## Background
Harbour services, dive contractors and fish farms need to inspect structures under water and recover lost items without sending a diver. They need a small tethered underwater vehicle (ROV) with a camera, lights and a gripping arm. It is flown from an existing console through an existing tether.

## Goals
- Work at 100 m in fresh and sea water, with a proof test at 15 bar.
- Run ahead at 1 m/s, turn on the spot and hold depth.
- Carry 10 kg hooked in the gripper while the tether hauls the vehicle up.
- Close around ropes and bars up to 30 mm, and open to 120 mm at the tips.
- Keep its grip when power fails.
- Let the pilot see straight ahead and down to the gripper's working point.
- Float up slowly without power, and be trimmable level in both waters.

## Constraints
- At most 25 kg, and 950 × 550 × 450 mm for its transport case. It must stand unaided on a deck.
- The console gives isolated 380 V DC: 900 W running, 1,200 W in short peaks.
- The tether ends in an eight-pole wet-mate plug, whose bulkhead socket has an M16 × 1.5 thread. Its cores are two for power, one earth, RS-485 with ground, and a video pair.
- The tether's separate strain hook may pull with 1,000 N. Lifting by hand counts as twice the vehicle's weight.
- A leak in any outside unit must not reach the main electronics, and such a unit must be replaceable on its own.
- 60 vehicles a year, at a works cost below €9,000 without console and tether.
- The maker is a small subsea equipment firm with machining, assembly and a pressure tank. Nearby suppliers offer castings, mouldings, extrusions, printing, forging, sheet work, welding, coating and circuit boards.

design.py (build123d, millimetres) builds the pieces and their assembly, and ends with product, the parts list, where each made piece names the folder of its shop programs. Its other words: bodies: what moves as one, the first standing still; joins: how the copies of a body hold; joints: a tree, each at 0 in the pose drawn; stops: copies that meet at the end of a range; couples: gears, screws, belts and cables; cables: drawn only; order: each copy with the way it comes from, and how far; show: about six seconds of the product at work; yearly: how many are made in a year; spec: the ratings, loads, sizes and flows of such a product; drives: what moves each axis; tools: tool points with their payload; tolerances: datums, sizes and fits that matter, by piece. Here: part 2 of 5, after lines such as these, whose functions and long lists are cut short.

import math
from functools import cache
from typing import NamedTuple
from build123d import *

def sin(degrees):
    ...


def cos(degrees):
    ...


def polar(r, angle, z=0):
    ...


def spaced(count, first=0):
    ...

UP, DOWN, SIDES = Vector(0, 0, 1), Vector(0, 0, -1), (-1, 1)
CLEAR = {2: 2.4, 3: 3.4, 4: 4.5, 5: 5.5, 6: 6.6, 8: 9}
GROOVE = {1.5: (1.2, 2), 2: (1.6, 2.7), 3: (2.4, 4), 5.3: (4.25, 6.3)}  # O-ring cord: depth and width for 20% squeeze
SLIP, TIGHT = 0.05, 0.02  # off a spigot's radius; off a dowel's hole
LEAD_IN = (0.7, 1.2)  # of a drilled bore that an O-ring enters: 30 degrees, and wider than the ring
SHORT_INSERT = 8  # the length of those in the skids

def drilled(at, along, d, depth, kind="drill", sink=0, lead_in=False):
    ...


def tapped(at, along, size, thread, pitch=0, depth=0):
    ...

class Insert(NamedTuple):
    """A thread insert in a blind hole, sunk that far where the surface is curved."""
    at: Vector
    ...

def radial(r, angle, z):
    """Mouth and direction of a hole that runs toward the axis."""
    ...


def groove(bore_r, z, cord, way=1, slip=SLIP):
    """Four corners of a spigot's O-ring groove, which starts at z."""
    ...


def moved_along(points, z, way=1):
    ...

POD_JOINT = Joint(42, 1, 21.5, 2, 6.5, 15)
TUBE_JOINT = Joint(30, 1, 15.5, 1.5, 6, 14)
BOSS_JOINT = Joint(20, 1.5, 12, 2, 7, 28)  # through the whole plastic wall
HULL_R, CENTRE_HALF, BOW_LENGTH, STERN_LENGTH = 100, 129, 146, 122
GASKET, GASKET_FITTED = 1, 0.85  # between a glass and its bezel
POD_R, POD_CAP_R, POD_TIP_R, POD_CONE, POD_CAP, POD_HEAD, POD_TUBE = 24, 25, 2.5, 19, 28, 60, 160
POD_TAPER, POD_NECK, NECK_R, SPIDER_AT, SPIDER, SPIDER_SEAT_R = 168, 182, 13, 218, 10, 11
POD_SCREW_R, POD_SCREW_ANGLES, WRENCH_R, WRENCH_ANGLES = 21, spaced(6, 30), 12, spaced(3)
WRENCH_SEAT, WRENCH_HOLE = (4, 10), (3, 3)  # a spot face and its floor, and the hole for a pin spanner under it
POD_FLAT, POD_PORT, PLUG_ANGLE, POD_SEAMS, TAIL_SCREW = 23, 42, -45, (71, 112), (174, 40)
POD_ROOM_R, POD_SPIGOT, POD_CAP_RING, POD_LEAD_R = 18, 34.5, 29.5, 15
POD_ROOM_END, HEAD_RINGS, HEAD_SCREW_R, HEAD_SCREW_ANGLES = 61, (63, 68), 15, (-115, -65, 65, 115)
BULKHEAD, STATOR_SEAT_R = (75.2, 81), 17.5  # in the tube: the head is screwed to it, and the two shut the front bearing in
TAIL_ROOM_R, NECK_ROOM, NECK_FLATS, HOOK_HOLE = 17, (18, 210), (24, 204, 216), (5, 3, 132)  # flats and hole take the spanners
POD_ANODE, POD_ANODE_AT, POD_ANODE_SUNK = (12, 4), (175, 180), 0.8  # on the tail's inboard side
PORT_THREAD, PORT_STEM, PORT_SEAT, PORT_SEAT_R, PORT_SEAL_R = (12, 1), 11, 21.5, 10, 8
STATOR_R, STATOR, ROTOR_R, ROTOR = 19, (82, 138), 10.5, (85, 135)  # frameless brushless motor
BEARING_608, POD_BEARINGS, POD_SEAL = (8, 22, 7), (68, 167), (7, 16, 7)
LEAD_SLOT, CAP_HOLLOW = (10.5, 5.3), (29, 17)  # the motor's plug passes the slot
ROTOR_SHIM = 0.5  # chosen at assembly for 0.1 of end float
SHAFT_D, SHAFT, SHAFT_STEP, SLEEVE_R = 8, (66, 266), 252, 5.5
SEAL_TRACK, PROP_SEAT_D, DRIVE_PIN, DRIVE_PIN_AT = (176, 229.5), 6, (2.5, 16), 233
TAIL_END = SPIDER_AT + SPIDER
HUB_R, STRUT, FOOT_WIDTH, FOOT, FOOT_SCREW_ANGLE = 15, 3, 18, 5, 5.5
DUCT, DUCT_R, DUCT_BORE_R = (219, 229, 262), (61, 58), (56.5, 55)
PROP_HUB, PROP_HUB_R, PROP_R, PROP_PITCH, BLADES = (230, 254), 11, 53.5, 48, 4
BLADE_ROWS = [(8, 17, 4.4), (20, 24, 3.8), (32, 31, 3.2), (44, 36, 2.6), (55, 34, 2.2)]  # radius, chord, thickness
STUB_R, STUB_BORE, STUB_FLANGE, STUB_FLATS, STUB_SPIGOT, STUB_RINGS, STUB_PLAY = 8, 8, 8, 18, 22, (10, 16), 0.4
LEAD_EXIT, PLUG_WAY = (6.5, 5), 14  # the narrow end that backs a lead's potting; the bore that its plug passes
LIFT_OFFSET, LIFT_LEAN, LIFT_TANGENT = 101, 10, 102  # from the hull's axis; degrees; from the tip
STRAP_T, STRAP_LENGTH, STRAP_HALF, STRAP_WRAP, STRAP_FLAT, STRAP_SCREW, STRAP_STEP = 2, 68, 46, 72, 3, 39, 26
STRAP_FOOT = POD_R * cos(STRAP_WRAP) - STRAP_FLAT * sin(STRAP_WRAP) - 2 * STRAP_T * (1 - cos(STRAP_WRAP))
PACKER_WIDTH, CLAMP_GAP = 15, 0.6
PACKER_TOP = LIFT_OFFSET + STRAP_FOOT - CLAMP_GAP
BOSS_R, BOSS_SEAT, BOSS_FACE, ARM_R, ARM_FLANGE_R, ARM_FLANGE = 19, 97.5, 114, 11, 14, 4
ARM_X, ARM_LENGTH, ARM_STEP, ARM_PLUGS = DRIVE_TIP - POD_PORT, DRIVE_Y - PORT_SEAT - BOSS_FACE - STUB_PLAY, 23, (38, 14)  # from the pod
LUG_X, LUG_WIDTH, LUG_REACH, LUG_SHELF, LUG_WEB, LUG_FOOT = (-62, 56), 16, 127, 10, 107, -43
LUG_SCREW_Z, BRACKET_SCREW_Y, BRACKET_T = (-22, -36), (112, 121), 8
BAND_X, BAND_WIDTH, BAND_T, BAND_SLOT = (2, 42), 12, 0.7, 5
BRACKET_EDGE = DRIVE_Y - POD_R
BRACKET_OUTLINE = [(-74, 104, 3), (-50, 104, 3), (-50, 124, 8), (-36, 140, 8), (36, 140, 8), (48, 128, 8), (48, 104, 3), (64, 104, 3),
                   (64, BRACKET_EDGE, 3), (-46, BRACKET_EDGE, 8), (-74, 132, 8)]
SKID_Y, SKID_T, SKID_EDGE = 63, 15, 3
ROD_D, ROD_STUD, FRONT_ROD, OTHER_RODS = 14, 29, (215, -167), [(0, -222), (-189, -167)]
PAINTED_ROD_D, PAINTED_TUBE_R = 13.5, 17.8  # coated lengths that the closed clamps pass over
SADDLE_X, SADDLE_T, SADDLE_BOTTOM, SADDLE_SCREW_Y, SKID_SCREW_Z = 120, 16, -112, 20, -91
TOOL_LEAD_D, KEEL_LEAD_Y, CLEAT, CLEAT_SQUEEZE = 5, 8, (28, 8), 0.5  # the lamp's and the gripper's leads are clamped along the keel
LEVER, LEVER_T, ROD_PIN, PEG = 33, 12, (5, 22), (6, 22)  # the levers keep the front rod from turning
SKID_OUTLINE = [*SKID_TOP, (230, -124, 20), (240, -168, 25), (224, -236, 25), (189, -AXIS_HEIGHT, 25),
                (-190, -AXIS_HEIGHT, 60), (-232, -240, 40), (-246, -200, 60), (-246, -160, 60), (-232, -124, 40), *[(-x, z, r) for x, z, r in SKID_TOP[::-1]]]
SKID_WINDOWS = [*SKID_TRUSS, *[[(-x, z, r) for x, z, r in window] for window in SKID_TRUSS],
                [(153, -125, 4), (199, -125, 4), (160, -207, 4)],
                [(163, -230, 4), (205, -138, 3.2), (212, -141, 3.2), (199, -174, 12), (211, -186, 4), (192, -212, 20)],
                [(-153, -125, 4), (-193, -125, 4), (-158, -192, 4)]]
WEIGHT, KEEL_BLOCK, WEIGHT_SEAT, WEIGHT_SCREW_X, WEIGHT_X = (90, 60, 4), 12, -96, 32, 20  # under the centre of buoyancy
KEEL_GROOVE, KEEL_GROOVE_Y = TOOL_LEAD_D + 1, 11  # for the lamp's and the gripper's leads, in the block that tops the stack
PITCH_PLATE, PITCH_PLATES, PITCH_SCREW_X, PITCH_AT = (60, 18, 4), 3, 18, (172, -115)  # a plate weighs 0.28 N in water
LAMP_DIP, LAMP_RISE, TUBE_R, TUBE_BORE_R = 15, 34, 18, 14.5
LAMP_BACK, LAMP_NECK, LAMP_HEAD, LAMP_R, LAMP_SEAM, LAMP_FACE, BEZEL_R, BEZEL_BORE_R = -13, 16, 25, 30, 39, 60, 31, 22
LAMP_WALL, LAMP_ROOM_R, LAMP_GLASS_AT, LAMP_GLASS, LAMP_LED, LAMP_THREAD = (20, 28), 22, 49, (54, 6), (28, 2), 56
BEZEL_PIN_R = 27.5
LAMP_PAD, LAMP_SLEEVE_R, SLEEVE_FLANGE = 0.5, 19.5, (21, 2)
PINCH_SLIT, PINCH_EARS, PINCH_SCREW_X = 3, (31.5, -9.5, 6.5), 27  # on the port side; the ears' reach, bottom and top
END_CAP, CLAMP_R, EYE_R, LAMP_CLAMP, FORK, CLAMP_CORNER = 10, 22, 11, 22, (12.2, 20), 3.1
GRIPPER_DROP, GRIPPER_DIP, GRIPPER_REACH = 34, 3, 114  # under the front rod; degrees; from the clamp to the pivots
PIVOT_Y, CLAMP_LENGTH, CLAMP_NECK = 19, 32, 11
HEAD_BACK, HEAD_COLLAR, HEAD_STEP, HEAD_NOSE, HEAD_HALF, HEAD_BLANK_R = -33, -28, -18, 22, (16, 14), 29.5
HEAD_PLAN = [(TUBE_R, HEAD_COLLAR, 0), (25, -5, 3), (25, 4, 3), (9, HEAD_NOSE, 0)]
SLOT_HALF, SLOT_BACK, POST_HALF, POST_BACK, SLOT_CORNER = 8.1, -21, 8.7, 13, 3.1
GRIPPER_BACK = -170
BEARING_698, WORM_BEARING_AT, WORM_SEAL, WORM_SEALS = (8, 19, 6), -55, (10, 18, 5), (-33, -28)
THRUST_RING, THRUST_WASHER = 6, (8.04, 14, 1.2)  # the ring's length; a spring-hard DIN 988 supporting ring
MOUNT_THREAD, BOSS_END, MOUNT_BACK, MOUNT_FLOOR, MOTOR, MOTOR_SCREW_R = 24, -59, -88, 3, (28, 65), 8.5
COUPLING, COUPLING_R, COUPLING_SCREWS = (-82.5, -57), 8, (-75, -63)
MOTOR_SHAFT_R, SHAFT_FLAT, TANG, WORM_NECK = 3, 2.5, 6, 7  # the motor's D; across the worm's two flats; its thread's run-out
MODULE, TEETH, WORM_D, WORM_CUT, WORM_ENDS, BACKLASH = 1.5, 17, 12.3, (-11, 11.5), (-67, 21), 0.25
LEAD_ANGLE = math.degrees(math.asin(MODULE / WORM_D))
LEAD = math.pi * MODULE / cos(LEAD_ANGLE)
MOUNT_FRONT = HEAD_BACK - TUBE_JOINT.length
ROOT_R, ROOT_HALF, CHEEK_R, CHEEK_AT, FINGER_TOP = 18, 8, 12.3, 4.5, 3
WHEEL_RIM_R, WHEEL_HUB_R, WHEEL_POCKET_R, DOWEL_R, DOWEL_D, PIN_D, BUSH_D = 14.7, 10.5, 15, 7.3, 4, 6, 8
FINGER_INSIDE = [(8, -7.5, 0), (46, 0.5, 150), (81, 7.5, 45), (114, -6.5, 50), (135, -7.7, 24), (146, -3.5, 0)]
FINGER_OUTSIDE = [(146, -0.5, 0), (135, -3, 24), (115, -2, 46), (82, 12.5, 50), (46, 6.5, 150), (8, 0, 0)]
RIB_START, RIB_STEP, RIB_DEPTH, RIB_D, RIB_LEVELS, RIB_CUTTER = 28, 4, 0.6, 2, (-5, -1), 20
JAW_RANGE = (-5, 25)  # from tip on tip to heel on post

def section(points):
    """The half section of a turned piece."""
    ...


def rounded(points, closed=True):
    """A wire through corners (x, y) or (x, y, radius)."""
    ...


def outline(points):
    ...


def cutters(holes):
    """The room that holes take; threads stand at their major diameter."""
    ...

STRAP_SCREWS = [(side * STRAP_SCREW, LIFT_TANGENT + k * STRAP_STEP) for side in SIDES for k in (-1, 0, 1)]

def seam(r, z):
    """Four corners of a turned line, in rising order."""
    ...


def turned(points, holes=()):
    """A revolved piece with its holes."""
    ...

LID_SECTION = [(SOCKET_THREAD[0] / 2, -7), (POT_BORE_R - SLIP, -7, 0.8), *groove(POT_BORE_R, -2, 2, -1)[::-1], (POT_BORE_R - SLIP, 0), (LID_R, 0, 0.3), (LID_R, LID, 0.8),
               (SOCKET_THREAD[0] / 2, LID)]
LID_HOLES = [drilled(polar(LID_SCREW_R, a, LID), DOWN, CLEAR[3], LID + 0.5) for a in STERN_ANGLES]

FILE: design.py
@cache
def make_pot_lid():
    return turned(LID_SECTION, LID_HOLES)


# ================================================================ thruster
POD_CAP_SECTION = [(0, 0), (POD_TIP_R, 0), (POD_CAP_R, POD_CONE), (POD_CAP_R, POD_CAP, 0.5), (POD_ROOM_R - SLIP, POD_CAP), *groove(POD_ROOM_R, POD_CAP_RING, 2),
                   (POD_ROOM_R - SLIP, POD_SPIGOT, 0.8), (CAP_HOLLOW[0] / 2, POD_SPIGOT), (CAP_HOLLOW[0] / 2, CAP_HOLLOW[1]), (0, CAP_HOLLOW[1])]
POD_CAP_SEATS = [*[drilled(polar(POD_SCREW_R, a, 10), UP, 6, POD_CONE - 10, "flat") for a in POD_SCREW_ANGLES],
                 *[drilled(polar(WRENCH_R, a), UP, *WRENCH_SEAT, "flat") for a in WRENCH_ANGLES]]
POD_CAP_HOLES = [*[drilled(polar(POD_SCREW_R, a, POD_CONE), UP, CLEAR[3], POD_CAP - POD_CONE + 0.5) for a in POD_SCREW_ANGLES],
                 *[drilled(polar(WRENCH_R, a, WRENCH_SEAT[1]), UP, *WRENCH_HOLE) for a in WRENCH_ANGLES]]


@cache
def make_pod_cap():
    return turned(POD_CAP_SECTION, POD_CAP_SEATS + POD_CAP_HOLES)


POD_SEAT_R, POD_SHOULDER_R = BEARING_608[1] / 2 + 0.015, 9.5  # the bearings slide in, already pressed onto their shaft
LEAD_ROOM_START, HEAD_END = POD_SPIGOT + 0.3, POD_HEAD + POD_JOINT.length
POD_HEAD_SECTION = [(POD_ROOM_R, POD_CAP, 0.6), (POD_R, POD_CAP, 0.3), (POD_R, POD_HEAD, 0.4), (POD_JOINT.seal_r - SLIP, POD_HEAD),
                    *[p for z in HEAD_RINGS for p in groove(POD_JOINT.seal_r, z, POD_JOINT.cord)], (POD_JOINT.seal_r - SLIP, HEAD_END, 0.8),
                    (POD_SEAT_R, HEAD_END, 0.4), (POD_SEAT_R, POD_BEARINGS[0]),
                    (POD_SHOULDER_R, POD_BEARINGS[0]), (POD_SHOULDER_R, LEAD_ROOM_START), (POD_ROOM_R, LEAD_ROOM_START)]
CAP_TAPS = [tapped(polar(POD_SCREW_R, a, POD_CAP), UP, 3, 8.5) for a in POD_SCREW_ANGLES]
POD_HEAD_HOLES = [drilled(polar(HEAD_SCREW_R, a, POD_ROOM_END), UP, CLEAR[3], HEAD_END - POD_ROOM_END + 0.5) for a in HEAD_SCREW_ANGLES]
POD_PORT_HOLES = [drilled(*radial(POD_FLAT, 180, POD_PORT), 2 * PORT_SEAT_R + 0.5, POD_FLAT - PORT_SEAT, "flat"),
                  tapped(*radial(PORT_SEAT, 180, POD_PORT), PORT_THREAD[0], PORT_STEM + 4.5, PORT_THREAD[1], depth=PORT_STEM + 6)]
VALVE_TAP, POD_PLUG_TAP = tapped(*radial(POD_FLAT, 0, POD_PORT), 6, 7.5), tapped(*radial(POD_FLAT, PLUG_ANGLE, POD_PORT + 2), 3, 8)
POD_FLAT_ANGLES = (0, PLUG_ANGLE, 180)


def lead_room():
    """Holds the motor's plug and the heads of four screws; its flat side leaves a thick wall at the port."""
    with BuildSketch() as plan:
        Circle(POD_ROOM_R - 0.1)
        with Locations((PORT_STEM - PORT_SEAT, 0)):
            Rectangle(POD_R, 2 * POD_R, align=(Align.MAX, Align.CENTER), mode=Mode.SUBTRACT)
        fillet(plan.vertices().group_by(Axis.X)[0], 5.1)
    return plan.face()


def lead_slot(wider=0):
    with BuildSketch() as plan:
        with Locations((POD_LEAD_R, 0)):
            SlotOverall(LEAD_SLOT[0] + wider, LEAD_SLOT[1] + wider, rotation=90)
    return plan.face()


@cache
def make_pod_head():
    """With the cap off, the motor unplugged and four screws out, it pulls straight off the tube."""
    room, slot = Pos(0, 0, LEAD_ROOM_START) * lead_room(), Pos(0, 0, POD_ROOM_END) * lead_slot()
    with BuildPart() as part:
        revolve(section(POD_HEAD_SECTION), Axis.Z)
        for angle in POD_FLAT_ANGLES:
            with Locations(Rot(0, 0, angle) * Pos(POD_FLAT, 0, POD_CAP)):
                Box(3, POD_R, POD_HEAD - POD_CAP, align=(Align.MIN, Align.CENTER, Align.MIN), mode=Mode.SUBTRACT)
        extrude(room, POD_ROOM_END - LEAD_ROOM_START, dir=UP, mode=Mode.SUBTRACT)
        extrude(slot, HEAD_END - POD_ROOM_END, dir=UP, mode=Mode.SUBTRACT)
        add(cutters([*CAP_TAPS, *POD_HEAD_HOLES, *POD_PORT_HOLES, VALVE_TAP, POD_PLUG_TAP]), mode=Mode.SUBTRACT)
        with BuildSketch(Plane((-PORT_SEAT, 0, POD_PORT), z_dir=(1, 0, 0))):  # groove of the port's face seal
            Circle(PORT_SEAL_R + GROOVE[1.5][1] / 2)
            Circle(PORT_SEAL_R - GROOVE[1.5][1] / 2, mode=Mode.SUBTRACT)
        extrude(amount=GROOVE[1.5][0], mode=Mode.SUBTRACT)
    return part.part


POD_TUBE_SECTION = [(POD_R, POD_HEAD, 0.4), *[p for z in POD_SEAMS for p in seam(POD_R, z)], (POD_R, POD_TUBE, 0.4), *moved_along(POD_JOINT.female(STATOR_R), POD_TUBE, -1),
                    (STATOR_R, STATOR[0]), (STATOR_SEAT_R, STATOR[0]), (STATOR_SEAT_R, BULKHEAD[1]), (POD_SHOULDER_R, BULKHEAD[1]), (POD_SHOULDER_R, BULKHEAD[0]),
                    (POD_JOINT.seal_r, BULKHEAD[0]), (POD_JOINT.seal_r, POD_HEAD + LEAD_IN[1]), (POD_JOINT.seal_r + LEAD_IN[0], POD_HEAD)]
BULKHEAD_TAPS = [tapped(polar(HEAD_SCREW_R, a, BULKHEAD[0]), UP, 3, BULKHEAD[1] - BULKHEAD[0] + 1.2) for a in HEAD_SCREW_ANGLES]
HOOK_SEAT = drilled(*radial(POD_R, 180, HOOK_HOLE[2]), *HOOK_HOLE[:2], "flat")


def bulkhead_notch():
    """Passes the stator's leads and plug to the head's slot."""
    with BuildSketch() as plan:
        RectangleRounded(POD_LEAD_R + LEAD_SLOT[1] / 2 + 0.1, LEAD_SLOT[0] + 0.2, LEAD_SLOT[1] / 2 + 0.1, align=(Align.MIN, Align.CENTER))
    return plan.face()


@cache
def make_pod_tube():
    notch = Pos(0, 0, BULKHEAD[0]) * bulkhead_notch()
    with BuildPart() as part:
        add(turned(POD_TUBE_SECTION, [*BULKHEAD_TAPS, HOOK_SEAT]))
        extrude(notch, STATOR[0] - BULKHEAD[0], dir=UP, mode=Mode.SUBTRACT)
    return part.part


POD_SEALS = [TAIL_END - k * POD_SEAL[2] for k in (2, 1)]
TAIL_START, TAIL_SHOULDER = POD_TUBE - POD_JOINT.length, POD_BEARINGS[1] + BEARING_608[2]
POD_TAIL_SECTION = [(TAIL_ROOM_R, TAIL_START, 0.5), *moved_along(POD_JOINT.male(), POD_TUBE, -1)[::-1], (POD_R, POD_TUBE, 0.4), (POD_R, POD_TAPER), (NECK_R, POD_NECK),
                    (NECK_R, SPIDER_AT), (SPIDER_SEAT_R - 0.02, SPIDER_AT), (SPIDER_SEAT_R - 0.02, TAIL_END, 0.5), (POD_SEAL[1] / 2, TAIL_END, 0.5), (POD_SEAL[1] / 2, POD_SEALS[0]),
                    (5, POD_SEALS[0]), (5, NECK_ROOM[1]), (NECK_ROOM[0] / 2, NECK_ROOM[1]), (NECK_ROOM[0] / 2, TAIL_SHOULDER + 1), (POD_SHOULDER_R, TAIL_SHOULDER + 1),
                    (POD_SHOULDER_R, TAIL_SHOULDER), (POD_SEAT_R, TAIL_SHOULDER), (POD_SEAT_R, POD_BEARINGS[1] - 1, 0.5), (TAIL_ROOM_R, POD_BEARINGS[1] - 1)]
TAPER_ANGLE = math.degrees(math.atan((POD_R - NECK_R) / (POD_NECK - POD_TAPER)))


def on_taper(z, angle, sunk=0):
    """Mouth and direction of a hole square to the tail's taper."""
    inward = -polar(cos(TAPER_ANGLE), angle, sin(TAPER_ANGLE))
    return polar(POD_R - (z - POD_TAPER) * sin(TAPER_ANGLE) / cos(TAPER_ANGLE), angle, z) + inward * sunk, inward


TAIL_TAP = tapped(*on_taper(*TAIL_SCREW), 3, 4.8, depth=5.6)  # blind
# The anode's seat, the tail's thread and the head's screws are bare metal, so the anode guards the whole pod and its penetrator.
POD_ANODE_SEAT = drilled(*on_taper(*POD_ANODE_AT, -1), POD_ANODE[0] + 0.5, POD_ANODE_SUNK + 1, "flat")
POD_ANODE_TAP = tapped(*on_taper(*POD_ANODE_AT, POD_ANODE_SUNK), 3, 4.8, depth=5.6)


@cache
def make_pod_tail():
    flats, start, end = NECK_FLATS
    with BuildPart() as part:
        add(turned(POD_TAIL_SECTION, [TAIL_TAP, POD_ANODE_SEAT, POD_ANODE_TAP]))
        with Locations([Rot(0, 0, a) * Pos(flats / 2, 0, start) for a in (90, 270)]):
            Box(NECK_R, 2 * NECK_R, end - start, align=(Align.MIN, Align.CENTER, Align.MIN), mode=Mode.SUBTRACT)
    return part.part


# Each step is smaller than the one before: the rear bearing never touches the seals' track, nor a lip the pin's hole
SHAFT_COLLAR, TRACK_R = (POD_BEARINGS[0] + BEARING_608[2], ROTOR[0]), POD_SEAL[0] / 2
SHAFT_SECTION = [(0, SHAFT[0]), (SHAFT_D / 2, SHAFT[0], 0.5), (SHAFT_D / 2, SHAFT_COLLAR[0]), (SLEEVE_R, SHAFT_COLLAR[0]), (SLEEVE_R, SHAFT_COLLAR[1]), (SHAFT_D / 2, SHAFT_COLLAR[1]),
                 (SHAFT_D / 2, SEAL_TRACK[0] - 1), (TRACK_R, SEAL_TRACK[0]), (TRACK_R, SEAL_TRACK[1] - 1.5), (PROP_SEAT_D / 2, SEAL_TRACK[1]), (PROP_SEAT_D / 2, SHAFT_STEP),
                 (2.3, SHAFT_STEP), (2.3, SHAFT_STEP + 2), (3, SHAFT_STEP + 2), (3, SHAFT[1], 0.7), (0, SHAFT[1])]
DRIVE_PIN_HOLE = drilled((PROP_SEAT_D / 2, 0, DRIVE_PIN_AT), (-1, 0, 0), DRIVE_PIN[0] - TIGHT, PROP_SEAT_D + 2, "ream")


@cache
def make_propeller_shaft():
    """Ground, and hard-chromed under the seals."""
    return turned(SHAFT_SECTION, [DRIVE_PIN_HOLE])


def bush_section(bore_r, outer_r, start, end, edge=0.3):
    return [(bore_r, start, edge), (outer_r, start, edge), (outer_r, end, edge), (bore_r, end, edge)]


# The sleeve carries the thrust from the bonded rotor to the rear bearing's inner ring
LONG_SLEEVE = bush_section(SHAFT_D / 2 + 0.05, SLEEVE_R, ROTOR[1] + ROTOR_SHIM, POD_BEARINGS[1], 0.2)


@cache
def make_long_sleeve():
    return turned(LONG_SLEEVE)


SPIDER_R, SPIDER_MIDDLE = DUCT_BORE_R[0] - SLIP, SPIDER_AT + SPIDER / 2
FOOT_ANGLES = [a + side * FOOT_SCREW_ANGLE for a in spaced(4) for side in SIDES]
FOOT_TAPS = [tapped(*radial(SPIDER_R, a, SPIDER_MIDDLE), 3, FOOT + 1, depth=FOOT + 2) for a in FOOT_ANGLES]
HUB_TAPS = [tapped(*radial(HUB_R, a, SPIDER_MIDDLE), 3, 5.5) for a in (45, 135)]


@cache
def make_spider():
    with BuildPart() as part:
        with BuildSketch(Plane.XY.offset(SPIDER_AT)) as plan:
            Circle(SPIDER_R)
            Circle(SPIDER_R - FOOT, mode=Mode.SUBTRACT)
            with PolarLocations(SPIDER_R * math.sqrt(0.5) + FOOT_WIDTH * math.sqrt(0.5), 4, 45):  # leaves four feet of the rim
                Rectangle(SPIDER_R, SPIDER_R, rotation=45, mode=Mode.SUBTRACT)
            Circle(HUB_R)
            for angle in (0, 90):
                Rectangle(2 * SPIDER_R - FOOT, STRUT, rotation=angle)
            fillet([v for v in plan.vertices() if abs(min(abs(v.X), abs(v.Y)) - STRUT / 2) < 0.01], 2.1)
            Circle(SPIDER_SEAT_R, mode=Mode.SUBTRACT)
        extrude(amount=SPIDER)
        add(cutters(FOOT_TAPS + HUB_TAPS), mode=Mode.SUBTRACT)
    return part.part


DUCT_SECTION = [(DUCT_BORE_R[0], DUCT[0], 0.8), (DUCT_R[0], DUCT[0], 0.8), (DUCT_R[0], DUCT[1]), (DUCT_R[1], DUCT[2], 0.6), (DUCT_BORE_R[1], DUCT[2], 0.6),
                (DUCT_BORE_R[0], DUCT[1])]
DUCT_HOLES = [drilled(*radial(DUCT_R[0], a, SPIDER_MIDDLE), CLEAR[3], 6) for a in FOOT_ANGLES]


@cache
def make_duct():
    return turned(DUCT_SECTION, DUCT_HOLES)


PROP_BORE = drilled((0, 0, PROP_HUB[0]), UP, PROP_SEAT_D + 0.05, PROP_HUB[1] - PROP_HUB[0] + 2, "ream")


def propeller(hand, bore=PROP_BORE.d):
    """Four broad blades of constant pitch; the drive pin lies in a slot of the hub."""
    middle = sum(PROP_HUB) / 2 - 1
    blade = Solid.make_loft([Pos(r, 0, middle) * Rot(hand * math.degrees(math.atan(PROP_PITCH / (2 * math.pi * r))), 0, 0) * Wire.make_ellipse(chord / 2, thick / 2, Plane.YZ)
                             for r, chord, thick in BLADE_ROWS])
    with BuildPart() as part:
        revolve(section([(0, PROP_HUB[0]), (PROP_HUB_R, PROP_HUB[0], 0.5), (PROP_HUB_R, PROP_HUB[1] - 4), (PROP_HUB_R - 4, PROP_HUB[1]), (0, PROP_HUB[1])]), Axis.Z)
        with PolarLocations(0, BLADES, 45):
            add(blade)
        with Locations((0, 0, middle)):
            Cylinder(PROP_R, DUCT[2] - DUCT[0], mode=Mode.INTERSECT)
            Cylinder(bore / 2, DUCT[2] - DUCT[0], mode=Mode.SUBTRACT)
        with Locations((0, 0, DRIVE_PIN_AT + DRIVE_PIN[0] / 2)):
            Box(DRIVE_PIN[1] + 1, DRIVE_PIN[0] + 0.3, 6, align=(Align.CENTER, Align.CENTER, Align.MAX), mode=Mode.SUBTRACT)
    return part.part


@cache
def make_right_propeller():
    return propeller(1)


@cache
def make_left_propeller():
    return propeller(-1)


# ================================================================ thruster mounts
def penetrator(outside, length):
    """Screws into a pod's port over a face seal and ends in a spigot with two O-rings; z runs from the pod. The lead is potted in its bore."""
    (size, pitch), end = PORT_THREAD, length + STUB_SPIGOT
    root, narrow = size / 2 - 0.8 * pitch, end - LEAD_EXIT[1]
    return [(STUB_BORE / 2, -PORT_STEM, 0.5), (size / 2, -PORT_STEM, 0.7), (size / 2, -2 * pitch), (root, -2 * pitch), (root, 0), *outside, (STUB_R - SLIP, length),
            *[p for z in STUB_RINGS for p in groove(STUB_R, length + z, 2)], (STUB_R - SLIP, end, 0.8), (LEAD_EXIT[0] / 2, end), (LEAD_EXIT[0] / 2, narrow), (STUB_BORE / 2, narrow)]


STUB_SECTION = penetrator([(PORT_SEAT_R, 0, 0.3), (PORT_SEAT_R, STUB_FLANGE, 0.3)], STUB_FLANGE)
STUB_FLATS_FROM = 2.5  # the seal's land stays round


@cache
def make_lead_stub():
    """Takes a lift thruster's lead into the hull"""
    with BuildPart() as part:
        revolve(section(STUB_SECTION), Axis.Z)
        with Locations([Rot(0, 0, a) * Pos(STUB_FLATS / 2, 0, STUB_FLATS_FROM) for a in (0, 180)]):
            Box(PORT_SEAT_R, 2 * PORT_SEAT_R, STUB_FLANGE, align=(Align.MIN, Align.CENTER, Align.MIN), mode=Mode.SUBTRACT)
    return part.part


ARM_SECTION = penetrator([(PORT_SEAT_R, 0, 0.3), (PORT_SEAT_R, ARM_STEP - 1), (ARM_R, ARM_STEP), (ARM_R, ARM_LENGTH - ARM_FLANGE), (ARM_FLANGE_R, ARM_LENGTH - ARM_FLANGE, 0.5),
                          (ARM_FLANGE_R, ARM_LENGTH, 0.3)], ARM_LENGTH)
# The resin is poured and vented through two ports, which then get screws on bonded seals
ARM_SEATS = [drilled(*radial(r, 0, z), 6.5, 0.7, "flat") for r, z in zip((ARM_R, PORT_SEAT_R), ARM_PLUGS)]
ARM_TAPS = [tapped(h.at + h.along * h.depth, h.along, 3, h.at.X - 3, depth=h.at.X - 2) for h in ARM_SEATS]
ARM_PIN_HOLES = [drilled(polar(ARM_R, a, ARM_LENGTH), DOWN, 3, 2.4) for a in (90, 270)]  # for a pin spanner


@cache
def make_lead_arm():
    return turned(ARM_SECTION, ARM_SEATS + ARM_TAPS + ARM_PIN_HOLES)


BOSS_FLOOR = BOSS_FACE - STUB_SPIGOT - 0.5
BOSS_SECTION = [(PLUG_WAY / 2, BOSS_SEAT - BOSS_JOINT.length, 0.8), *moved_along(BOSS_JOINT.male(), BOSS_SEAT, -1)[::-1], (BOSS_R, BOSS_SEAT, 0.5), (BOSS_R, BOSS_FACE, 1),
                (STUB_R + LEAD_IN[0], BOSS_FACE), (STUB_R, BOSS_FACE - LEAD_IN[1]), (STUB_R, BOSS_FLOOR), (PLUG_WAY / 2, BOSS_FLOOR - 1)]


@cache
def make_boss():
    return turned(BOSS_SECTION)


@cache
def make_strap():
    """Draws a lift thruster into its bed."""
    crown = polar(POD_R, STRAP_WRAP)
    knee = crown + polar(STRAP_FLAT, STRAP_WRAP + 90)
    centre = knee + polar(2 * STRAP_T, STRAP_WRAP)
    with BuildPart() as part:
        with BuildSketch(Plane.XY.offset(LIFT_TANGENT)):
            with BuildLine():
                ends = []
                for t in (0, STRAP_T):
                    out = polar(t, STRAP_WRAP)
                    arch = CenterArc((0, 0), POD_R + t, 0, STRAP_WRAP)
                    Line(crown + out, knee + out)
                    bend = CenterArc(centre, 2 * STRAP_T - t, 180, STRAP_WRAP)
                    ends.append((arch @ 0, Line(bend @ 0, (STRAP_FOOT + t, STRAP_HALF)) @ 1))
                for a, b in zip(*ends):
                    Line(a, b)
            make_face()
            mirror(about=Plane.XZ)
        extrude(amount=STRAP_LENGTH / 2, both=True)
        add(cutters([drilled((STRAP_FOOT + STRAP_T, y, z), (-1, 0, 0), CLEAR[4], STRAP_T) for y, z in STRAP_SCREWS]), mode=Mode.SUBTRACT)
    return part.part


PACKER_HOLES = [drilled((PACKER_TOP, k * STRAP_STEP, 0), (-1, 0, 0), CLEAR[4], 9) for k in (-1, 0, 1)]


@cache
def make_packer():
    """Lies between the hull and a strap's flange; z runs along the hull's axis."""
    with BuildPart() as part:
        with BuildSketch():
            with Locations((PACKER_TOP, 0)):
                Rectangle(20, STRAP_LENGTH, align=(Align.MAX, Align.CENTER))
            Circle(HULL_R, mode=Mode.SUBTRACT)
        extrude(amount=PACKER_WIDTH / 2, both=True)
        add(cutters(PACKER_HOLES), mode=Mode.SUBTRACT)
    return part.part


LUG_TOP = -BRACKET_T / 2
LUG_HOLES = [drilled((LUG_WEB, z, 0), (-1, 0, 0), CLEAR[5], 17) for z in LUG_SCREW_Z]
SHELF_TAPS = [tapped((y, LUG_TOP, 0), (0, -1, 0), 4, LUG_SHELF + 1.5, depth=LUG_SHELF + 2.6) for y in BRACKET_SCREW_Y]


@cache
def make_lug():
    with BuildPart() as part:
        with BuildSketch():
            add(outline([(80, LUG_TOP), (LUG_REACH, LUG_TOP, 1), (LUG_REACH, LUG_TOP - LUG_SHELF, 1), (LUG_WEB, LUG_TOP - LUG_SHELF, 3.1), (LUG_WEB, LUG_FOOT, 2), (80, LUG_FOOT)]))
            Circle(HULL_R, mode=Mode.SUBTRACT)
        extrude(amount=LUG_WIDTH / 2, both=True)
        add(cutters(LUG_HOLES + SHELF_TAPS), mode=Mode.SUBTRACT)
    return part.part


BRACKET_HOLES = [drilled((x, y, BRACKET_T / 2), DOWN, CLEAR[4], BRACKET_T + 1) for x in LUG_X for y in BRACKET_SCREW_Y]


@cache
def make_thruster_bracket():
    with BuildPart() as part:
        with BuildSketch():
            add(outline(BRACKET_OUTLINE))
            with Locations([(x, BRACKET_EDGE - BAND_SLOT * 1.5) for x in BAND_X]):
                SlotCenterToCenter(BAND_WIDTH + 1, BAND_SLOT, mode=Mode.SUBTRACT)
        extrude(amount=BRACKET_T / 2, both=True)
        add(cutters(BRACKET_HOLES), mode=Mode.SUBTRACT)
    return part.part

# ================================================================ skids
SKID_HOLES = [*[drilled((x, z, SKID_T), DOWN, CLEAR[8], SKID_T) for x, z in (FRONT_ROD, *OTHER_RODS)],
              *[drilled((side * SADDLE_X, SKID_SCREW_Z, SKID_T), DOWN, CLEAR[5], SKID_T) for side in SIDES]]

PEG_HOLE = drilled(Vector(FRONT_ROD) + polar(LEVER, -90 - GRIPPER_DIP), UP, PEG[0] + 0.1, PEG[1] - LEVER_T + 0.5)
PITCH_INSERTS = [Insert((end * PITCH_AT[0] + side * PITCH_SCREW_X, PITCH_AT[1], 0), UP, 4, length=SHORT_INSERT) for end in SIDES for side in SIDES]
SKID_INNER_HOLES = [PEG_HOLE, *[h for insert in PITCH_INSERTS for h in insert.holes()]]


def skid_plan():
    return Face(rounded(SKID_OUTLINE), [rounded(window) for window in SKID_WINDOWS])


@cache
def make_starboard_skid():
    with BuildPart() as part:
        extrude(skid_plan(), SKID_T, dir=UP)
        fillet(part.edges().filter_by(Axis.Z, reverse=True), SKID_EDGE)
        add(cutters(SKID_HOLES + SKID_INNER_HOLES), mode=Mode.SUBTRACT)
    return part.part


@cache
def make_port_skid():
    return mirror(make_starboard_skid(), Plane.XY.offset(SKID_T / 2))


ROD_END = [(3.95, 0), (3.95, SKID_T - 3), (3.1, SKID_T - 3), (3.1, SKID_T), (4, SKID_T), (4, ROD_STUD, 0.9), (0, ROD_STUD)]
ROD_SEAT = FORK[1] + 1  # the clamps' seat reaches that far from the middle; it and the levers' seats are left bare


def rod_section(shank):
    half = [*shank, *moved_along(ROD_END, SKID_Y)]
    return moved_along(half, 0, -1)[::-1] + half


ROD_SECTION = rod_section([(ROD_D / 2, SKID_Y, 0.5)])
FRONT_ROD_SECTION = rod_section([(ROD_D / 2, ROD_SEAT), (PAINTED_ROD_D / 2, ROD_SEAT + 1), (PAINTED_ROD_D / 2, SKID_Y, 0.5)])
ROD_PIN_HOLES = [drilled(*radial(ROD_D / 2, -GRIPPER_DIP, k * (SKID_Y - LEVER_T / 2)), ROD_PIN[0] + 0.02, ROD_D + 2, "ream") for k in (-1, 0, 1)]


@cache
def make_rod():
    return turned(ROD_SECTION)


@cache
def make_front_rod():
    return turned(FRONT_ROD_SECTION, ROD_PIN_HOLES)


LEVER_HOLES = [drilled((0, y, LEVER_T / 2), DOWN, d, LEVER_T + 1, "ream") for y, d in ((0, PAINTED_ROD_D + 0.05), (-LEVER, PEG[0] - TIGHT))]
LEVER_PIN_HOLE = drilled((EYE_R, 0, 0), (-1, 0, 0), ROD_PIN[0] - TIGHT, 2 * EYE_R + 2, "ream")


@cache
def make_rod_lever():
    """Pinned on the front rod and pegged into a skid: the pair carries the 20 N m that a 10 kg load in the jaws puts on the rod."""
    with BuildPart() as part:
        with BuildSketch():
            with Locations((0, -LEVER / 2)):
                SlotCenterToCenter(LEVER, 2 * EYE_R, rotation=90)
        extrude(amount=LEVER_T / 2, both=True)
        add(cutters(LEVER_HOLES), mode=Mode.SUBTRACT)
        add(cutters([LEVER_PIN_HOLE]), mode=Mode.SUBTRACT)
    return part.part


SADDLE_HOLES = [drilled((side * SADDLE_SCREW_Y, SADDLE_BOTTOM, 0), (0, 1, 0), CLEAR[6], 16) for side in SIDES]
SADDLE_END_TAPS = [tapped((side * SKID_Y, SKID_SCREW_Z, 0), (-side, 0, 0), 5, 10.5) for side in SIDES]
CLEAT_TAP = tapped((0, SADDLE_BOTTOM, 0), (0, 1, 0), 4, -SADDLE_BOTTOM - HULL_R + 1.5)
CLEAT_HOLE = drilled((0, SADDLE_BOTTOM - CLEAT[1], 0), (0, 1, 0), CLEAR[4], CLEAT[1] + 1)


@cache
def make_saddle():
    with BuildPart() as part:
        with BuildSketch():
            add(outline([(-SKID_Y, -80), (-SKID_Y, SADDLE_BOTTOM, 8), (SKID_Y, SADDLE_BOTTOM, 8), (SKID_Y, -80)]))
            Circle(HULL_R, mode=Mode.SUBTRACT)
        extrude(amount=SADDLE_T / 2, both=True)
        add(cutters([*SADDLE_HOLES, *SADDLE_END_TAPS, CLEAT_TAP]), mode=Mode.SUBTRACT)
    return part.part


@cache
def make_cable_cleat():
    """Screwed up to a saddle, it squeezes both leads by a tenth, so that no slack can slide toward the lift thrusters"""
    with BuildPart() as part:
        with BuildSketch():
            with Locations((0, SADDLE_BOTTOM)):
                Rectangle(*CLEAT, align=(Align.CENTER, Align.MAX))
                with GridLocations(2 * KEEL_LEAD_Y, 0, 2, 1):
                    SlotOverall(2 * (TOOL_LEAD_D - CLEAT_SQUEEZE), TOOL_LEAD_D + 0.2, rotation=90, mode=Mode.SUBTRACT)
        extrude(amount=SADDLE_T / 2, both=True)
        add(cutters([CLEAT_HOLE]), mode=Mode.SUBTRACT)
    return part.part


def trim_plate(size, screw_x, screw_d):
    with BuildPart() as part:
        with BuildSketch():
            RectangleRounded(*size[:2], 4)
            with GridLocations(2 * screw_x, 0, 2, 1):
                Circle(CLEAR[screw_d] / 2, mode=Mode.SUBTRACT)
        extrude(amount=size[2])
    return part.part


@cache
def make_keel_block():
    """Tops the trim stack, whose first plate shuts both leads into its grooves."""
    with BuildPart() as part:
        add(trim_plate((*WEIGHT[:2], KEEL_BLOCK), WEIGHT_SCREW_X, 6))
        with GridLocations(0, 2 * KEEL_GROOVE_Y, 1, 2):
            Box(WEIGHT[0], KEEL_GROOVE, KEEL_GROOVE, align=(Align.CENTER, Align.CENTER, Align.MIN), mode=Mode.SUBTRACT)
    return part.part


@cache
def make_trim_weight():
    return trim_plate(WEIGHT, WEIGHT_SCREW_X, 6)


@cache
def make_trim_blank():
    return trim_plate(WEIGHT, WEIGHT_SCREW_X, 6)


@cache
def make_pitch_plate():
    return trim_plate(PITCH_PLATE, PITCH_SCREW_X, 4)


# ================================================================ lamp
LAMP_LIP = LAMP_GLASS_AT - GROOVE[2][0]
LAMP_SECTION = [(TUBE_R - 0.02, LAMP_BACK, 0.5), (TUBE_R - 0.02, LAMP_NECK), (LAMP_R, LAMP_HEAD), (LAMP_R, LAMP_SEAM, 0.4), (LAMP_THREAD / 2 - 0.8, LAMP_SEAM),
                (LAMP_THREAD / 2 - 0.8, LAMP_SEAM + 2),
                (LAMP_THREAD / 2, LAMP_SEAM + 2), (LAMP_THREAD / 2, LAMP_LIP, 0.7), (LAMP_ROOM_R + 1.5, LAMP_LIP), (LAMP_ROOM_R + 1.5, LAMP_GLASS_AT),
                (LAMP_ROOM_R, LAMP_GLASS_AT, 0.3),
                (LAMP_ROOM_R, LAMP_WALL[1]), (3, LAMP_WALL[1]), (3, LAMP_WALL[0]), (TUBE_BORE_R, LAMP_WALL[0]), *moved_along(TUBE_JOINT.female(TUBE_BORE_R), LAMP_BACK)[::-1]]
GLASS_FRONT = LAMP_GLASS_AT + LAMP_GLASS[1] + GASKET_FITTED
BEZEL_SECTION = [(LAMP_THREAD / 2, LAMP_SEAM + 0.4), (BEZEL_R, LAMP_SEAM + 0.4, 0.4), (BEZEL_R, LAMP_FACE, 1), (BEZEL_BORE_R, LAMP_FACE, 2.5), (BEZEL_BORE_R, GLASS_FRONT),
                 (LAMP_GLASS[0] / 2 + 0.2, GLASS_FRONT),
                 (LAMP_GLASS[0] / 2 + 0.2, LAMP_GLASS_AT + 3), (LAMP_THREAD / 2 + 0.25, LAMP_GLASS_AT + 3), (LAMP_THREAD / 2 + 0.25, LAMP_GLASS_AT),
                 (LAMP_THREAD / 2, LAMP_GLASS_AT)]
LED_BACK = LAMP_WALL[1] + LAMP_PAD
LED_FRONT = LED_BACK + LAMP_LED[1]
REFLECTOR_SECTION = [(7, LED_FRONT), (LAMP_ROOM_R - 0.1, LED_FRONT, 0.5), (LAMP_ROOM_R - 0.1, LAMP_GLASS_AT), (LAMP_ROOM_R - 1.5, LAMP_GLASS_AT), (7, LED_FRONT + 1)]
BEZEL_PIN_HOLES = [drilled(polar(BEZEL_PIN_R, a, LAMP_FACE), DOWN, 2.5, 2) for a in (90, 270)]  # for a pin spanner


def end_cap(r):
    """Closes a tube, and takes an M10 gland."""
    return [(5, -END_CAP), (r, -END_CAP, 1.5), (r, 0, 0.4), *TUBE_JOINT.male(), (11, TUBE_JOINT.length, 0.5), (11, 2), (5, 2)]


LAMP_CAP_SECTION, GRIPPER_CAP_SECTION = end_cap(TUBE_R), end_cap(PAINTED_TUBE_R)


@cache
def make_lamp_body():
    return turned(LAMP_SECTION)


@cache
def make_lamp_bezel():
    return turned(BEZEL_SECTION, BEZEL_PIN_HOLES)


@cache
def make_reflector():
    return turned(REFLECTOR_SECTION)


@cache
def make_lamp_cap():
    return turned(LAMP_CAP_SECTION)


SLEEVE_BORE_R, SLEEVE_FRONT = TUBE_R - 0.06, LAMP_CLAMP / 2 + SLEEVE_FLANGE[1]
LAMP_SLEEVE_SECTION = [(SLEEVE_BORE_R, LAMP_BACK + 0.5), (LAMP_SLEEVE_R - SLIP, LAMP_BACK + 0.5, 0.5), (LAMP_SLEEVE_R - SLIP, LAMP_CLAMP / 2), (SLEEVE_FLANGE[0], LAMP_CLAMP / 2),
                       (SLEEVE_FLANGE[0], SLEEVE_FRONT, 0.5), (SLEEVE_BORE_R, SLEEVE_FRONT, 0.5)]


@cache
def make_lamp_sleeve():
    """Insulates the aluminium lamp from its stainless clamp, and so from rod and gripper"""
    return turned(LAMP_SLEEVE_SECTION)


def rod_eye(y, half):
    return drilled((half, y, 0), (-1, 0, 0), ROD_D + 0.05, 2 * half + 2, "ream")


def clamp_bore(r, length):
    """A tube goes in from ahead."""
    return drilled((0, 0, length / 2), DOWN, 2 * r, length + 0.5, "flat", lead_in=True)


LAMP_EYE = rod_eye(-LAMP_RISE, FORK[1])
FORK_TAPS = [tapped((side * sum(FORK) / 2, -LAMP_RISE, -EYE_R), UP, 4, 6) for side in SIDES]
PINCH_TAP = tapped((PINCH_SCREW_X, -PINCH_SLIT / 2, 0), (0, -1, 0), 4, -PINCH_EARS[1])
PINCH_HOLE = drilled((PINCH_SCREW_X, PINCH_EARS[2], 0), (0, -1, 0), CLEAR[4], PINCH_EARS[2] - 1)


@cache
def make_lamp_clamp():
    """A slit ring that one screw draws shut round the lamp's sleeve, on a fork."""
    bottom = -LAMP_RISE - EYE_R
    with BuildPart() as part:
        with BuildSketch() as front:
            Circle(CLAMP_R)
            add(outline([(-FORK[1], 0), (-FORK[1], bottom), (-FORK[0], bottom), (-FORK[0], -CLAMP_R, CLAMP_CORNER), (FORK[0], -CLAMP_R, CLAMP_CORNER), (FORK[0], bottom),
                         (FORK[1], bottom), (FORK[1], 0)]))
            with Locations((0, PINCH_EARS[1])):
                RectangleRounded(PINCH_EARS[0], PINCH_EARS[2] - PINCH_EARS[1], 1, align=Align.MIN)
            fillet([v for v in front.vertices() if 0 < v.X < CLAMP_R and round(v.Y, 3) in PINCH_EARS[1:]], CLAMP_CORNER)
            Rectangle(2 * CLAMP_R, PINCH_SLIT, align=(Align.MIN, Align.CENTER), mode=Mode.SUBTRACT)
        extrude(amount=LAMP_CLAMP / 2, both=True)
        with BuildSketch(Plane.ZY):
            add(outline([(-EYE_R, 2 * CLAMP_R), (-EYE_R, bottom, EYE_R), (EYE_R, bottom, EYE_R), (EYE_R, 2 * CLAMP_R)]))
        extrude(amount=PINCH_EARS[0] + 1, both=True, mode=Mode.INTERSECT)
        add(cutters([clamp_bore(LAMP_SLEEVE_R, LAMP_CLAMP), LAMP_EYE]), mode=Mode.SUBTRACT)
        add(cutters([*FORK_TAPS, PINCH_TAP, PINCH_HOLE]), mode=Mode.SUBTRACT)
    return part.part


# ================================================================ gripper
GRIPPER_EYE = rod_eye(GRIPPER_DROP, CLAMP_NECK)
CLAMP_PIN_HOLE = drilled((0, GRIPPER_DROP, EYE_R + 1), DOWN, ROD_PIN[0] - TIGHT, 2 * EYE_R + 4, "ream")
CLAMP_TAPS = [tapped(*radial(CLAMP_R, a, end * CLAMP_LENGTH / 4), 4, 6) for a in (35, 145) for end in SIDES]


@cache
def make_gripper_clamp():
    top = GRIPPER_DROP + EYE_R
    with BuildPart() as part:
        with BuildSketch() as front:
            Circle(CLAMP_R)
            Rectangle(2 * CLAMP_NECK, top, align=(Align.CENTER, Align.MIN))
            fillet([v for v in front.vertices() if 1 < v.Y < top - 1], 5.1)
        extrude(amount=CLAMP_LENGTH / 2, both=True)
        with BuildSketch(Plane.ZY):
            half = [(CLAMP_LENGTH / 2, -2 * CLAMP_R, 0), (CLAMP_LENGTH / 2, CLAMP_R + 1, 0), (EYE_R, CLAMP_R + 9, 8), (EYE_R, top, EYE_R)]
            add(outline(half + [(-z, y, r) for z, y, r in half[::-1]]))
        extrude(amount=CLAMP_R + 1, both=True, mode=Mode.INTERSECT)
        add(cutters([clamp_bore(TUBE_R, CLAMP_LENGTH), GRIPPER_EYE]), mode=Mode.SUBTRACT)
        add(cutters([CLAMP_PIN_HOLE, *CLAMP_TAPS]), mode=Mode.SUBTRACT)
    return part.part


TUBE_SEAT = -GRIPPER_REACH - CLAMP_LENGTH / 2  # where the clamp's seat, which is left bare, begins
GRIPPER_TUBE_SECTION = [(PAINTED_TUBE_R, GRIPPER_BACK, 0.4), (PAINTED_TUBE_R, TUBE_SEAT - 1), (TUBE_R - 0.02, TUBE_SEAT), (TUBE_R - 0.02, HEAD_BACK, 0.4),
                        *moved_along(TUBE_JOINT.female(TUBE_BORE_R), HEAD_BACK, -1), *moved_along(TUBE_JOINT.female(TUBE_BORE_R), GRIPPER_BACK)[::-1]]


@cache
def make_gripper_tube():
    return turned(GRIPPER_TUBE_SECTION)


@cache
def make_gripper_cap():
    """Plastic, so that it parts the aluminium gland from the stainless tube."""
    return turned(GRIPPER_CAP_SECTION)


WORM_SEAT_R, WORM_TIP_R, WORM_ROOT_R = BEARING_698[1] / 2, WORM_D / 2 + MODULE, WORM_D / 2 - 1.25 * MODULE
SEAL_FLOOR, CIRCLIP_AT = WORM_SEALS[1] + WORM_SEAL[2], WORM_BEARING_AT - 1
HEAD_SECTION = [(WORM_SEAT_R, BOSS_END, 0.4), (MOUNT_THREAD / 2, BOSS_END, 0.7), (MOUNT_THREAD / 2, MOUNT_FRONT - 2), (MOUNT_THREAD / 2 - 0.8, MOUNT_FRONT - 2),
                (MOUNT_THREAD / 2 - 0.8, MOUNT_FRONT),
                *moved_along(TUBE_JOINT.male(), HEAD_BACK, -1)[::-1], (TUBE_R, HEAD_BACK, 0.4), (TUBE_R, HEAD_COLLAR - 1.5), (TUBE_R - 0.6, HEAD_COLLAR - 1.5),
                (TUBE_R - 0.6, HEAD_COLLAR),
                (HEAD_BLANK_R, HEAD_COLLAR), (HEAD_BLANK_R, HEAD_NOSE), (BUSH_D / 2, HEAD_NOSE), (BUSH_D / 2, POST_BACK), (WORM_TIP_R + 0.3, POST_BACK),
                (WORM_TIP_R + 0.3, SEAL_FLOOR), (WORM_SEAL[1] / 2, SEAL_FLOOR), (WORM_SEAL[1] / 2, WORM_SEALS[0], 0.3),
                (WORM_SEAT_R, WORM_SEALS[0]), (WORM_SEAT_R, WORM_BEARING_AT), (WORM_SEAT_R + 0.5, WORM_BEARING_AT), (WORM_SEAT_R + 0.5, CIRCLIP_AT - 0.1),
                (WORM_SEAT_R, CIRCLIP_AT - 0.1)]  # DIN 472 groove
PIVOT_HOLES = [drilled((side * PIVOT_Y, HEAD_HALF[1], 0), (0, -1, 0), PIN_D, 2 * HEAD_HALF[1] + 2, "ream") for side in SIDES]


@cache
def make_jaw_head():
    with BuildPart() as part:
        revolve(section(HEAD_SECTION), Axis.Z)
        with BuildSketch(Plane.XZ):  # eight-sided plan, ahead of the collar
            with Locations((0, HEAD_COLLAR)):
                Rectangle(100, 100, align=(Align.CENTER, Align.MIN))
            add(outline(HEAD_PLAN + [(-x, z, r) for x, z, r in HEAD_PLAN[::-1]]), mode=Mode.SUBTRACT)
        extrude(amount=50, both=True, mode=Mode.SUBTRACT)
        for side in SIDES:
            for half, start in zip(HEAD_HALF, (HEAD_COLLAR, HEAD_STEP)):  # stepped top and bottom
                with Locations((0, side * (half + 10), start)):
                    Box(100, 20, 100, align=(Align.CENTER, Align.CENTER, Align.MIN), mode=Mode.SUBTRACT)
            with BuildSketch(Plane.YZ.offset(side * POST_HALF)):  # slot of a finger
                with Locations((0, SLOT_BACK)):
                    RectangleRounded(2 * SLOT_HALF, 100, SLOT_CORNER, align=(Align.CENTER, Align.MIN))
            extrude(amount=side * 50, mode=Mode.SUBTRACT)
        with BuildSketch(Plane.YZ):  # where the wheels reach the worm
            RectangleRounded(2 * SLOT_HALF, 2 * POST_BACK, SLOT_CORNER)
        extrude(amount=POST_HALF, both=True, mode=Mode.SUBTRACT)
        add(cutters(PIVOT_HOLES), mode=Mode.SUBTRACT)
    return part.part


THRUST_RING_AT = WORM_BEARING_AT + BEARING_698[2]
WORM_SHOULDER = THRUST_RING_AT + THRUST_RING
JOURNAL_R, TANG_END, WORM_TRACK_END = BEARING_698[0] / 2, COUPLING[1] + 0.5, WORM_CUT[0] - WORM_NECK
WORM_SECTION = [(0, WORM_ENDS[0]), (JOURNAL_R, WORM_ENDS[0], 0.4), (JOURNAL_R, WORM_SHOULDER), (WORM_SEAL[0] / 2, WORM_SHOULDER, 0.3), (WORM_SEAL[0] / 2, WORM_TRACK_END),
                (WORM_ROOT_R - 0.1, WORM_TRACK_END), (WORM_ROOT_R - 0.1, WORM_CUT[0]), (WORM_TIP_R, WORM_CUT[0]),
                (WORM_TIP_R, WORM_CUT[1]), (2.98, WORM_CUT[1]), (2.98, WORM_ENDS[1], 0.5), (0, WORM_ENDS[1])]
FLANK = math.tan(math.radians(20))
WORM_GAP = LEAD / 2 - 2 * 1.25 * MODULE * FLANK  # width at the root


@cache
def make_worm():
    """Single start, right hand; its crest is on top between the pivots. The two flats of its tang bear 92 MPa at 4.3 N m."""
    mouth = WORM_GAP / 2 + (WORM_TIP_R + 0.3 - WORM_ROOT_R) * FLANK
    gap = section([(WORM_ROOT_R, -WORM_GAP / 2), (WORM_TIP_R + 0.3, -mouth), (WORM_TIP_R + 0.3, mouth), (WORM_ROOT_R, WORM_GAP / 2)])
    turn = Solid.sweep(gap, Wire([Edge.make_helix(LEAD, LEAD, WORM_D / 2)]), is_frenet=True)
    with BuildPart() as part:
        revolve(section(WORM_SECTION), Axis.Z)
        for k in range(-3, 4):
            add(Pos(0, 0, k * LEAD) * Rot(0, 0, -90) * turn, mode=Mode.SUBTRACT)
        with Locations([Rot(0, 0, a) * Pos(TANG / 2, 0, WORM_ENDS[0]) for a in (0, 180)]):
            Box(JOURNAL_R, 2 * JOURNAL_R, TANG_END - WORM_ENDS[0], align=(Align.MIN, Align.CENTER, Align.MIN), mode=Mode.SUBTRACT)
    return part.part


WHEEL_R = TEETH * MODULE / cos(LEAD_ANGLE) / 2
WHEEL_PHASE = 90 + 90 / TEETH  # of a tooth, at the worm's height
GAP_ANGLES = [WHEEL_PHASE + (k - 0.5) * 360 / TEETH for k in range(-3, 4)]  # only the sector that meets the worm is cut
WHEEL_DOWELS = [drilled((side * DOWEL_R, 0, ROOT_HALF), DOWN, DOWEL_D - TIGHT, 2 * ROOT_HALF + 1, "ream") for side in SIDES]
THROAT_R, HOB_R = WORM_D / 2 - MODULE, WORM_D / 2 + 1.25 * MODULE  # about the worm's axis: the teeth's tips and roots


def throat(z):
    """How far the teeth stand out toward the worm, that far from its axis."""
    return HOB_R - math.sqrt(HOB_R ** 2 - z ** 2)


WHEEL_SECTION = [(BUSH_D / 2, -ROOT_HALF, 0.3), (WHEEL_HUB_R, -ROOT_HALF, 0.3), (WHEEL_HUB_R, -CHEEK_AT), (WHEEL_RIM_R, -CHEEK_AT), (WHEEL_RIM_R, CHEEK_AT),
                 (BUSH_D / 2, CHEEK_AT, 0.3)]


def tooth_gap(z):
    """The section of a gap at that height: an involute whose profile shift follows the worm."""
    base, shift = WHEEL_R * cos(20), throat(z)
    root, mouth = WHEEL_R - 1.25 * MODULE + shift, WHEEL_RIM_R + 0.1

    def involute(r):
        pressure = math.acos(base / max(r, base))
        return math.degrees(math.tan(pressure) - pressure)

    def half_angle(r):
        return 90 / TEETH + math.degrees((BACKLASH / 2 - shift * FLANK) / WHEEL_R) + involute(r) - involute(WHEEL_R)

    middle = math.degrees(z * math.tan(math.radians(LEAD_ANGLE)) / WHEEL_R)
    flanks = [[polar(r, middle + side * half_angle(r), z) for r in (root + (mouth - root) * k / 5 for k in range(6))] for side in SIDES]
    return Wire([*[Edge.make_spline(flank) for flank in flanks],
                 *[Edge.make_three_point_arc(flanks[0][k], polar(r, middle, z), flanks[1][k]) for k, r in ((0, root), (-1, mouth))]])


@cache
def make_worm_wheel():
    """A throated sector: the teeth wrap the worm and touch it along a line, at about 420 MPa when the jaws stall"""
    gap = Solid.make_loft([tooth_gap((CHEEK_AT + 0.1) * k / 3) for k in range(-3, 4)])
    with BuildPart() as part:
        revolve(section(WHEEL_SECTION), Axis.Z)
        Torus(PIVOT_Y, THROAT_R, mode=Mode.SUBTRACT)
        with Locations([Rot(0, 0, angle) for angle in GAP_ANGLES]):
            add(gap, mode=Mode.SUBTRACT)
        add(cutters(WHEEL_DOWELS), mode=Mode.SUBTRACT)
    return part.part


FINGER_HOLES = [drilled((0, 0, ROOT_HALF), DOWN, BUSH_D, 2 * ROOT_HALF + 1, "ream"), *WHEEL_DOWELS]


def finger_ribs():
    """Centres of the upright flutes in the gripping face, and the place where the lengthwise grooves run out."""
    edge = rounded(FINGER_INSIDE, closed=False)
    ends = (0, 1) if (edge @ 0).X < (edge @ 1).X else (1, 0)

    def beside(distance, gap):
        t = ends[0] + (ends[1] - ends[0]) * distance / edge.length
        along = (edge % t) * (ends[1] - ends[0])
        return edge @ t + Vector(along.Y, -along.X) * gap

    flutes = [beside(s, RIB_D / 2 - RIB_DEPTH) for s in range(RIB_START, int(edge.length) - 2, RIB_STEP)]
    return flutes, beside(RIB_START, 0) + Vector(0, RIB_DEPTH), beside(RIB_START, RIB_CUTTER / 2) + Vector(0, RIB_DEPTH)


def finger_plan():
    with BuildSketch() as plan:
        Circle(ROOT_R)
        Rectangle(ROOT_R, ROOT_R, align=(Align.MIN, Align.MAX), mode=Mode.SUBTRACT)  # open toward the worm
        with Locations(Rot(0, 0, -JAW_RANGE[1]) * Pos(0, POST_HALF - PIVOT_Y)):  # the heel lies on the head's post when the jaws are fully open
            Rectangle(2 * ROOT_R, ROOT_R, align=(Align.CENTER, Align.MAX), mode=Mode.SUBTRACT)
        Circle(CHEEK_R)
        add(outline(FINGER_INSIDE + FINGER_OUTSIDE))
        fillet([v for v in plan.vertices() if abs(math.hypot(v.X, v.Y) - CHEEK_R) < 0.01 or v.X > 0 and abs(math.hypot(v.X, v.Y) - ROOT_R) < 0.01], 3.1)
    return plan.face()


@cache
def make_port_finger():
    (flutes, first, run_out), plan = finger_ribs(), finger_plan()
    with BuildPart() as part:
        extrude(plan, ROOT_HALF, both=True)
        with BuildSketch(Plane.XY.offset(FINGER_TOP)):  # the blade is lower than the root
            Rectangle(400, 100)
            Circle(ROOT_R + 0.01, mode=Mode.SUBTRACT)
        extrude(amount=ROOT_HALF, mode=Mode.SUBTRACT)
        with Locations((0, 0, CHEEK_AT)):
            Cylinder(WHEEL_POCKET_R, 2 * ROOT_HALF, align=(Align.CENTER, Align.CENTER, Align.MAX), mode=Mode.SUBTRACT)
        add(cutters(FINGER_HOLES), mode=Mode.SUBTRACT)
        with Locations(flutes):
            Cylinder(RIB_D / 2, 2 * ROOT_HALF, mode=Mode.SUBTRACT)
        for z in RIB_LEVELS:
            with BuildSketch(Plane.XY.offset(z)):
                add(outline([(x, y + RIB_DEPTH, r) for x, y, r in FINGER_INSIDE] + [(FINGER_INSIDE[-1][0], -30), (FINGER_INSIDE[0][0], -30)]))
                with Locations((first.X, 0)):
                    Rectangle(100, 100, align=(Align.MAX, Align.CENTER), mode=Mode.SUBTRACT)
                with Locations(run_out):
                    Circle(RIB_CUTTER / 2 - 0.01)
            extrude(amount=1, mode=Mode.SUBTRACT)
    return part.part


@cache
def make_starboard_finger():
    return mirror(make_port_finger(), Plane.XZ)


PIN_SECTION = [(0, -HEAD_HALF[1] - 1.5), (4.5, -HEAD_HALF[1] - 1.5, 0.3), (4.5, -HEAD_HALF[1]), (PIN_D / 2 - 0.015, -HEAD_HALF[1]), (PIN_D / 2 - 0.015, HEAD_HALF[1] - 0.3, 0.3),
               (0, HEAD_HALF[1] - 0.3)]
PIN_TAP = tapped((0, 0, HEAD_HALF[1] - 0.3), DOWN, 4, 9)


@cache
def make_finger_pin():
    return turned(PIN_SECTION, [PIN_TAP])


SEAL_BACKER_SECTION = [(7.5, WORM_SHOULDER), (WORM_SEAT_R - 0.1, WORM_SHOULDER, 0.3), (WORM_SEAT_R - 0.1, WORM_SEALS[0], 0.4), (WORM_SEAL[0] / 2 + 0.5, WORM_SEALS[0]),
                       (WORM_SEAL[0] / 2 + 0.5, WORM_SEALS[0] - 2), (7.5, WORM_SEALS[0] - 2)]


@cache
def make_seal_backer():
    """Holds the lip seals against the water's pressure"""
    return turned(SEAL_BACKER_SECTION)


THRUST_BORE_R, THRUST_RECESS_R = JOURNAL_R + 0.25, THRUST_WASHER[1] / 2 + 0.5
THRUST_FACES = (THRUST_RING_AT + THRUST_WASHER[2], WORM_SHOULDER - THRUST_WASHER[2])
THRUST_RING_SECTION = [(THRUST_BORE_R, THRUST_FACES[0]), (THRUST_RECESS_R, THRUST_FACES[0]), (THRUST_RECESS_R, THRUST_RING_AT), (WORM_SEAT_R - 0.1, THRUST_RING_AT, 0.3),
                       (WORM_SEAT_R - 0.1, WORM_SHOULDER, 0.3), (THRUST_RECESS_R, WORM_SHOULDER), (THRUST_RECESS_R, THRUST_FACES[1]), (THRUST_BORE_R, THRUST_FACES[1])]


@cache
def make_thrust_ring():
    """Greased, and alike at both ends. It takes the worm's opening thrust past the bearing's balls, to its outer ring and the circlip"""
    return turned(THRUST_RING_SECTION)
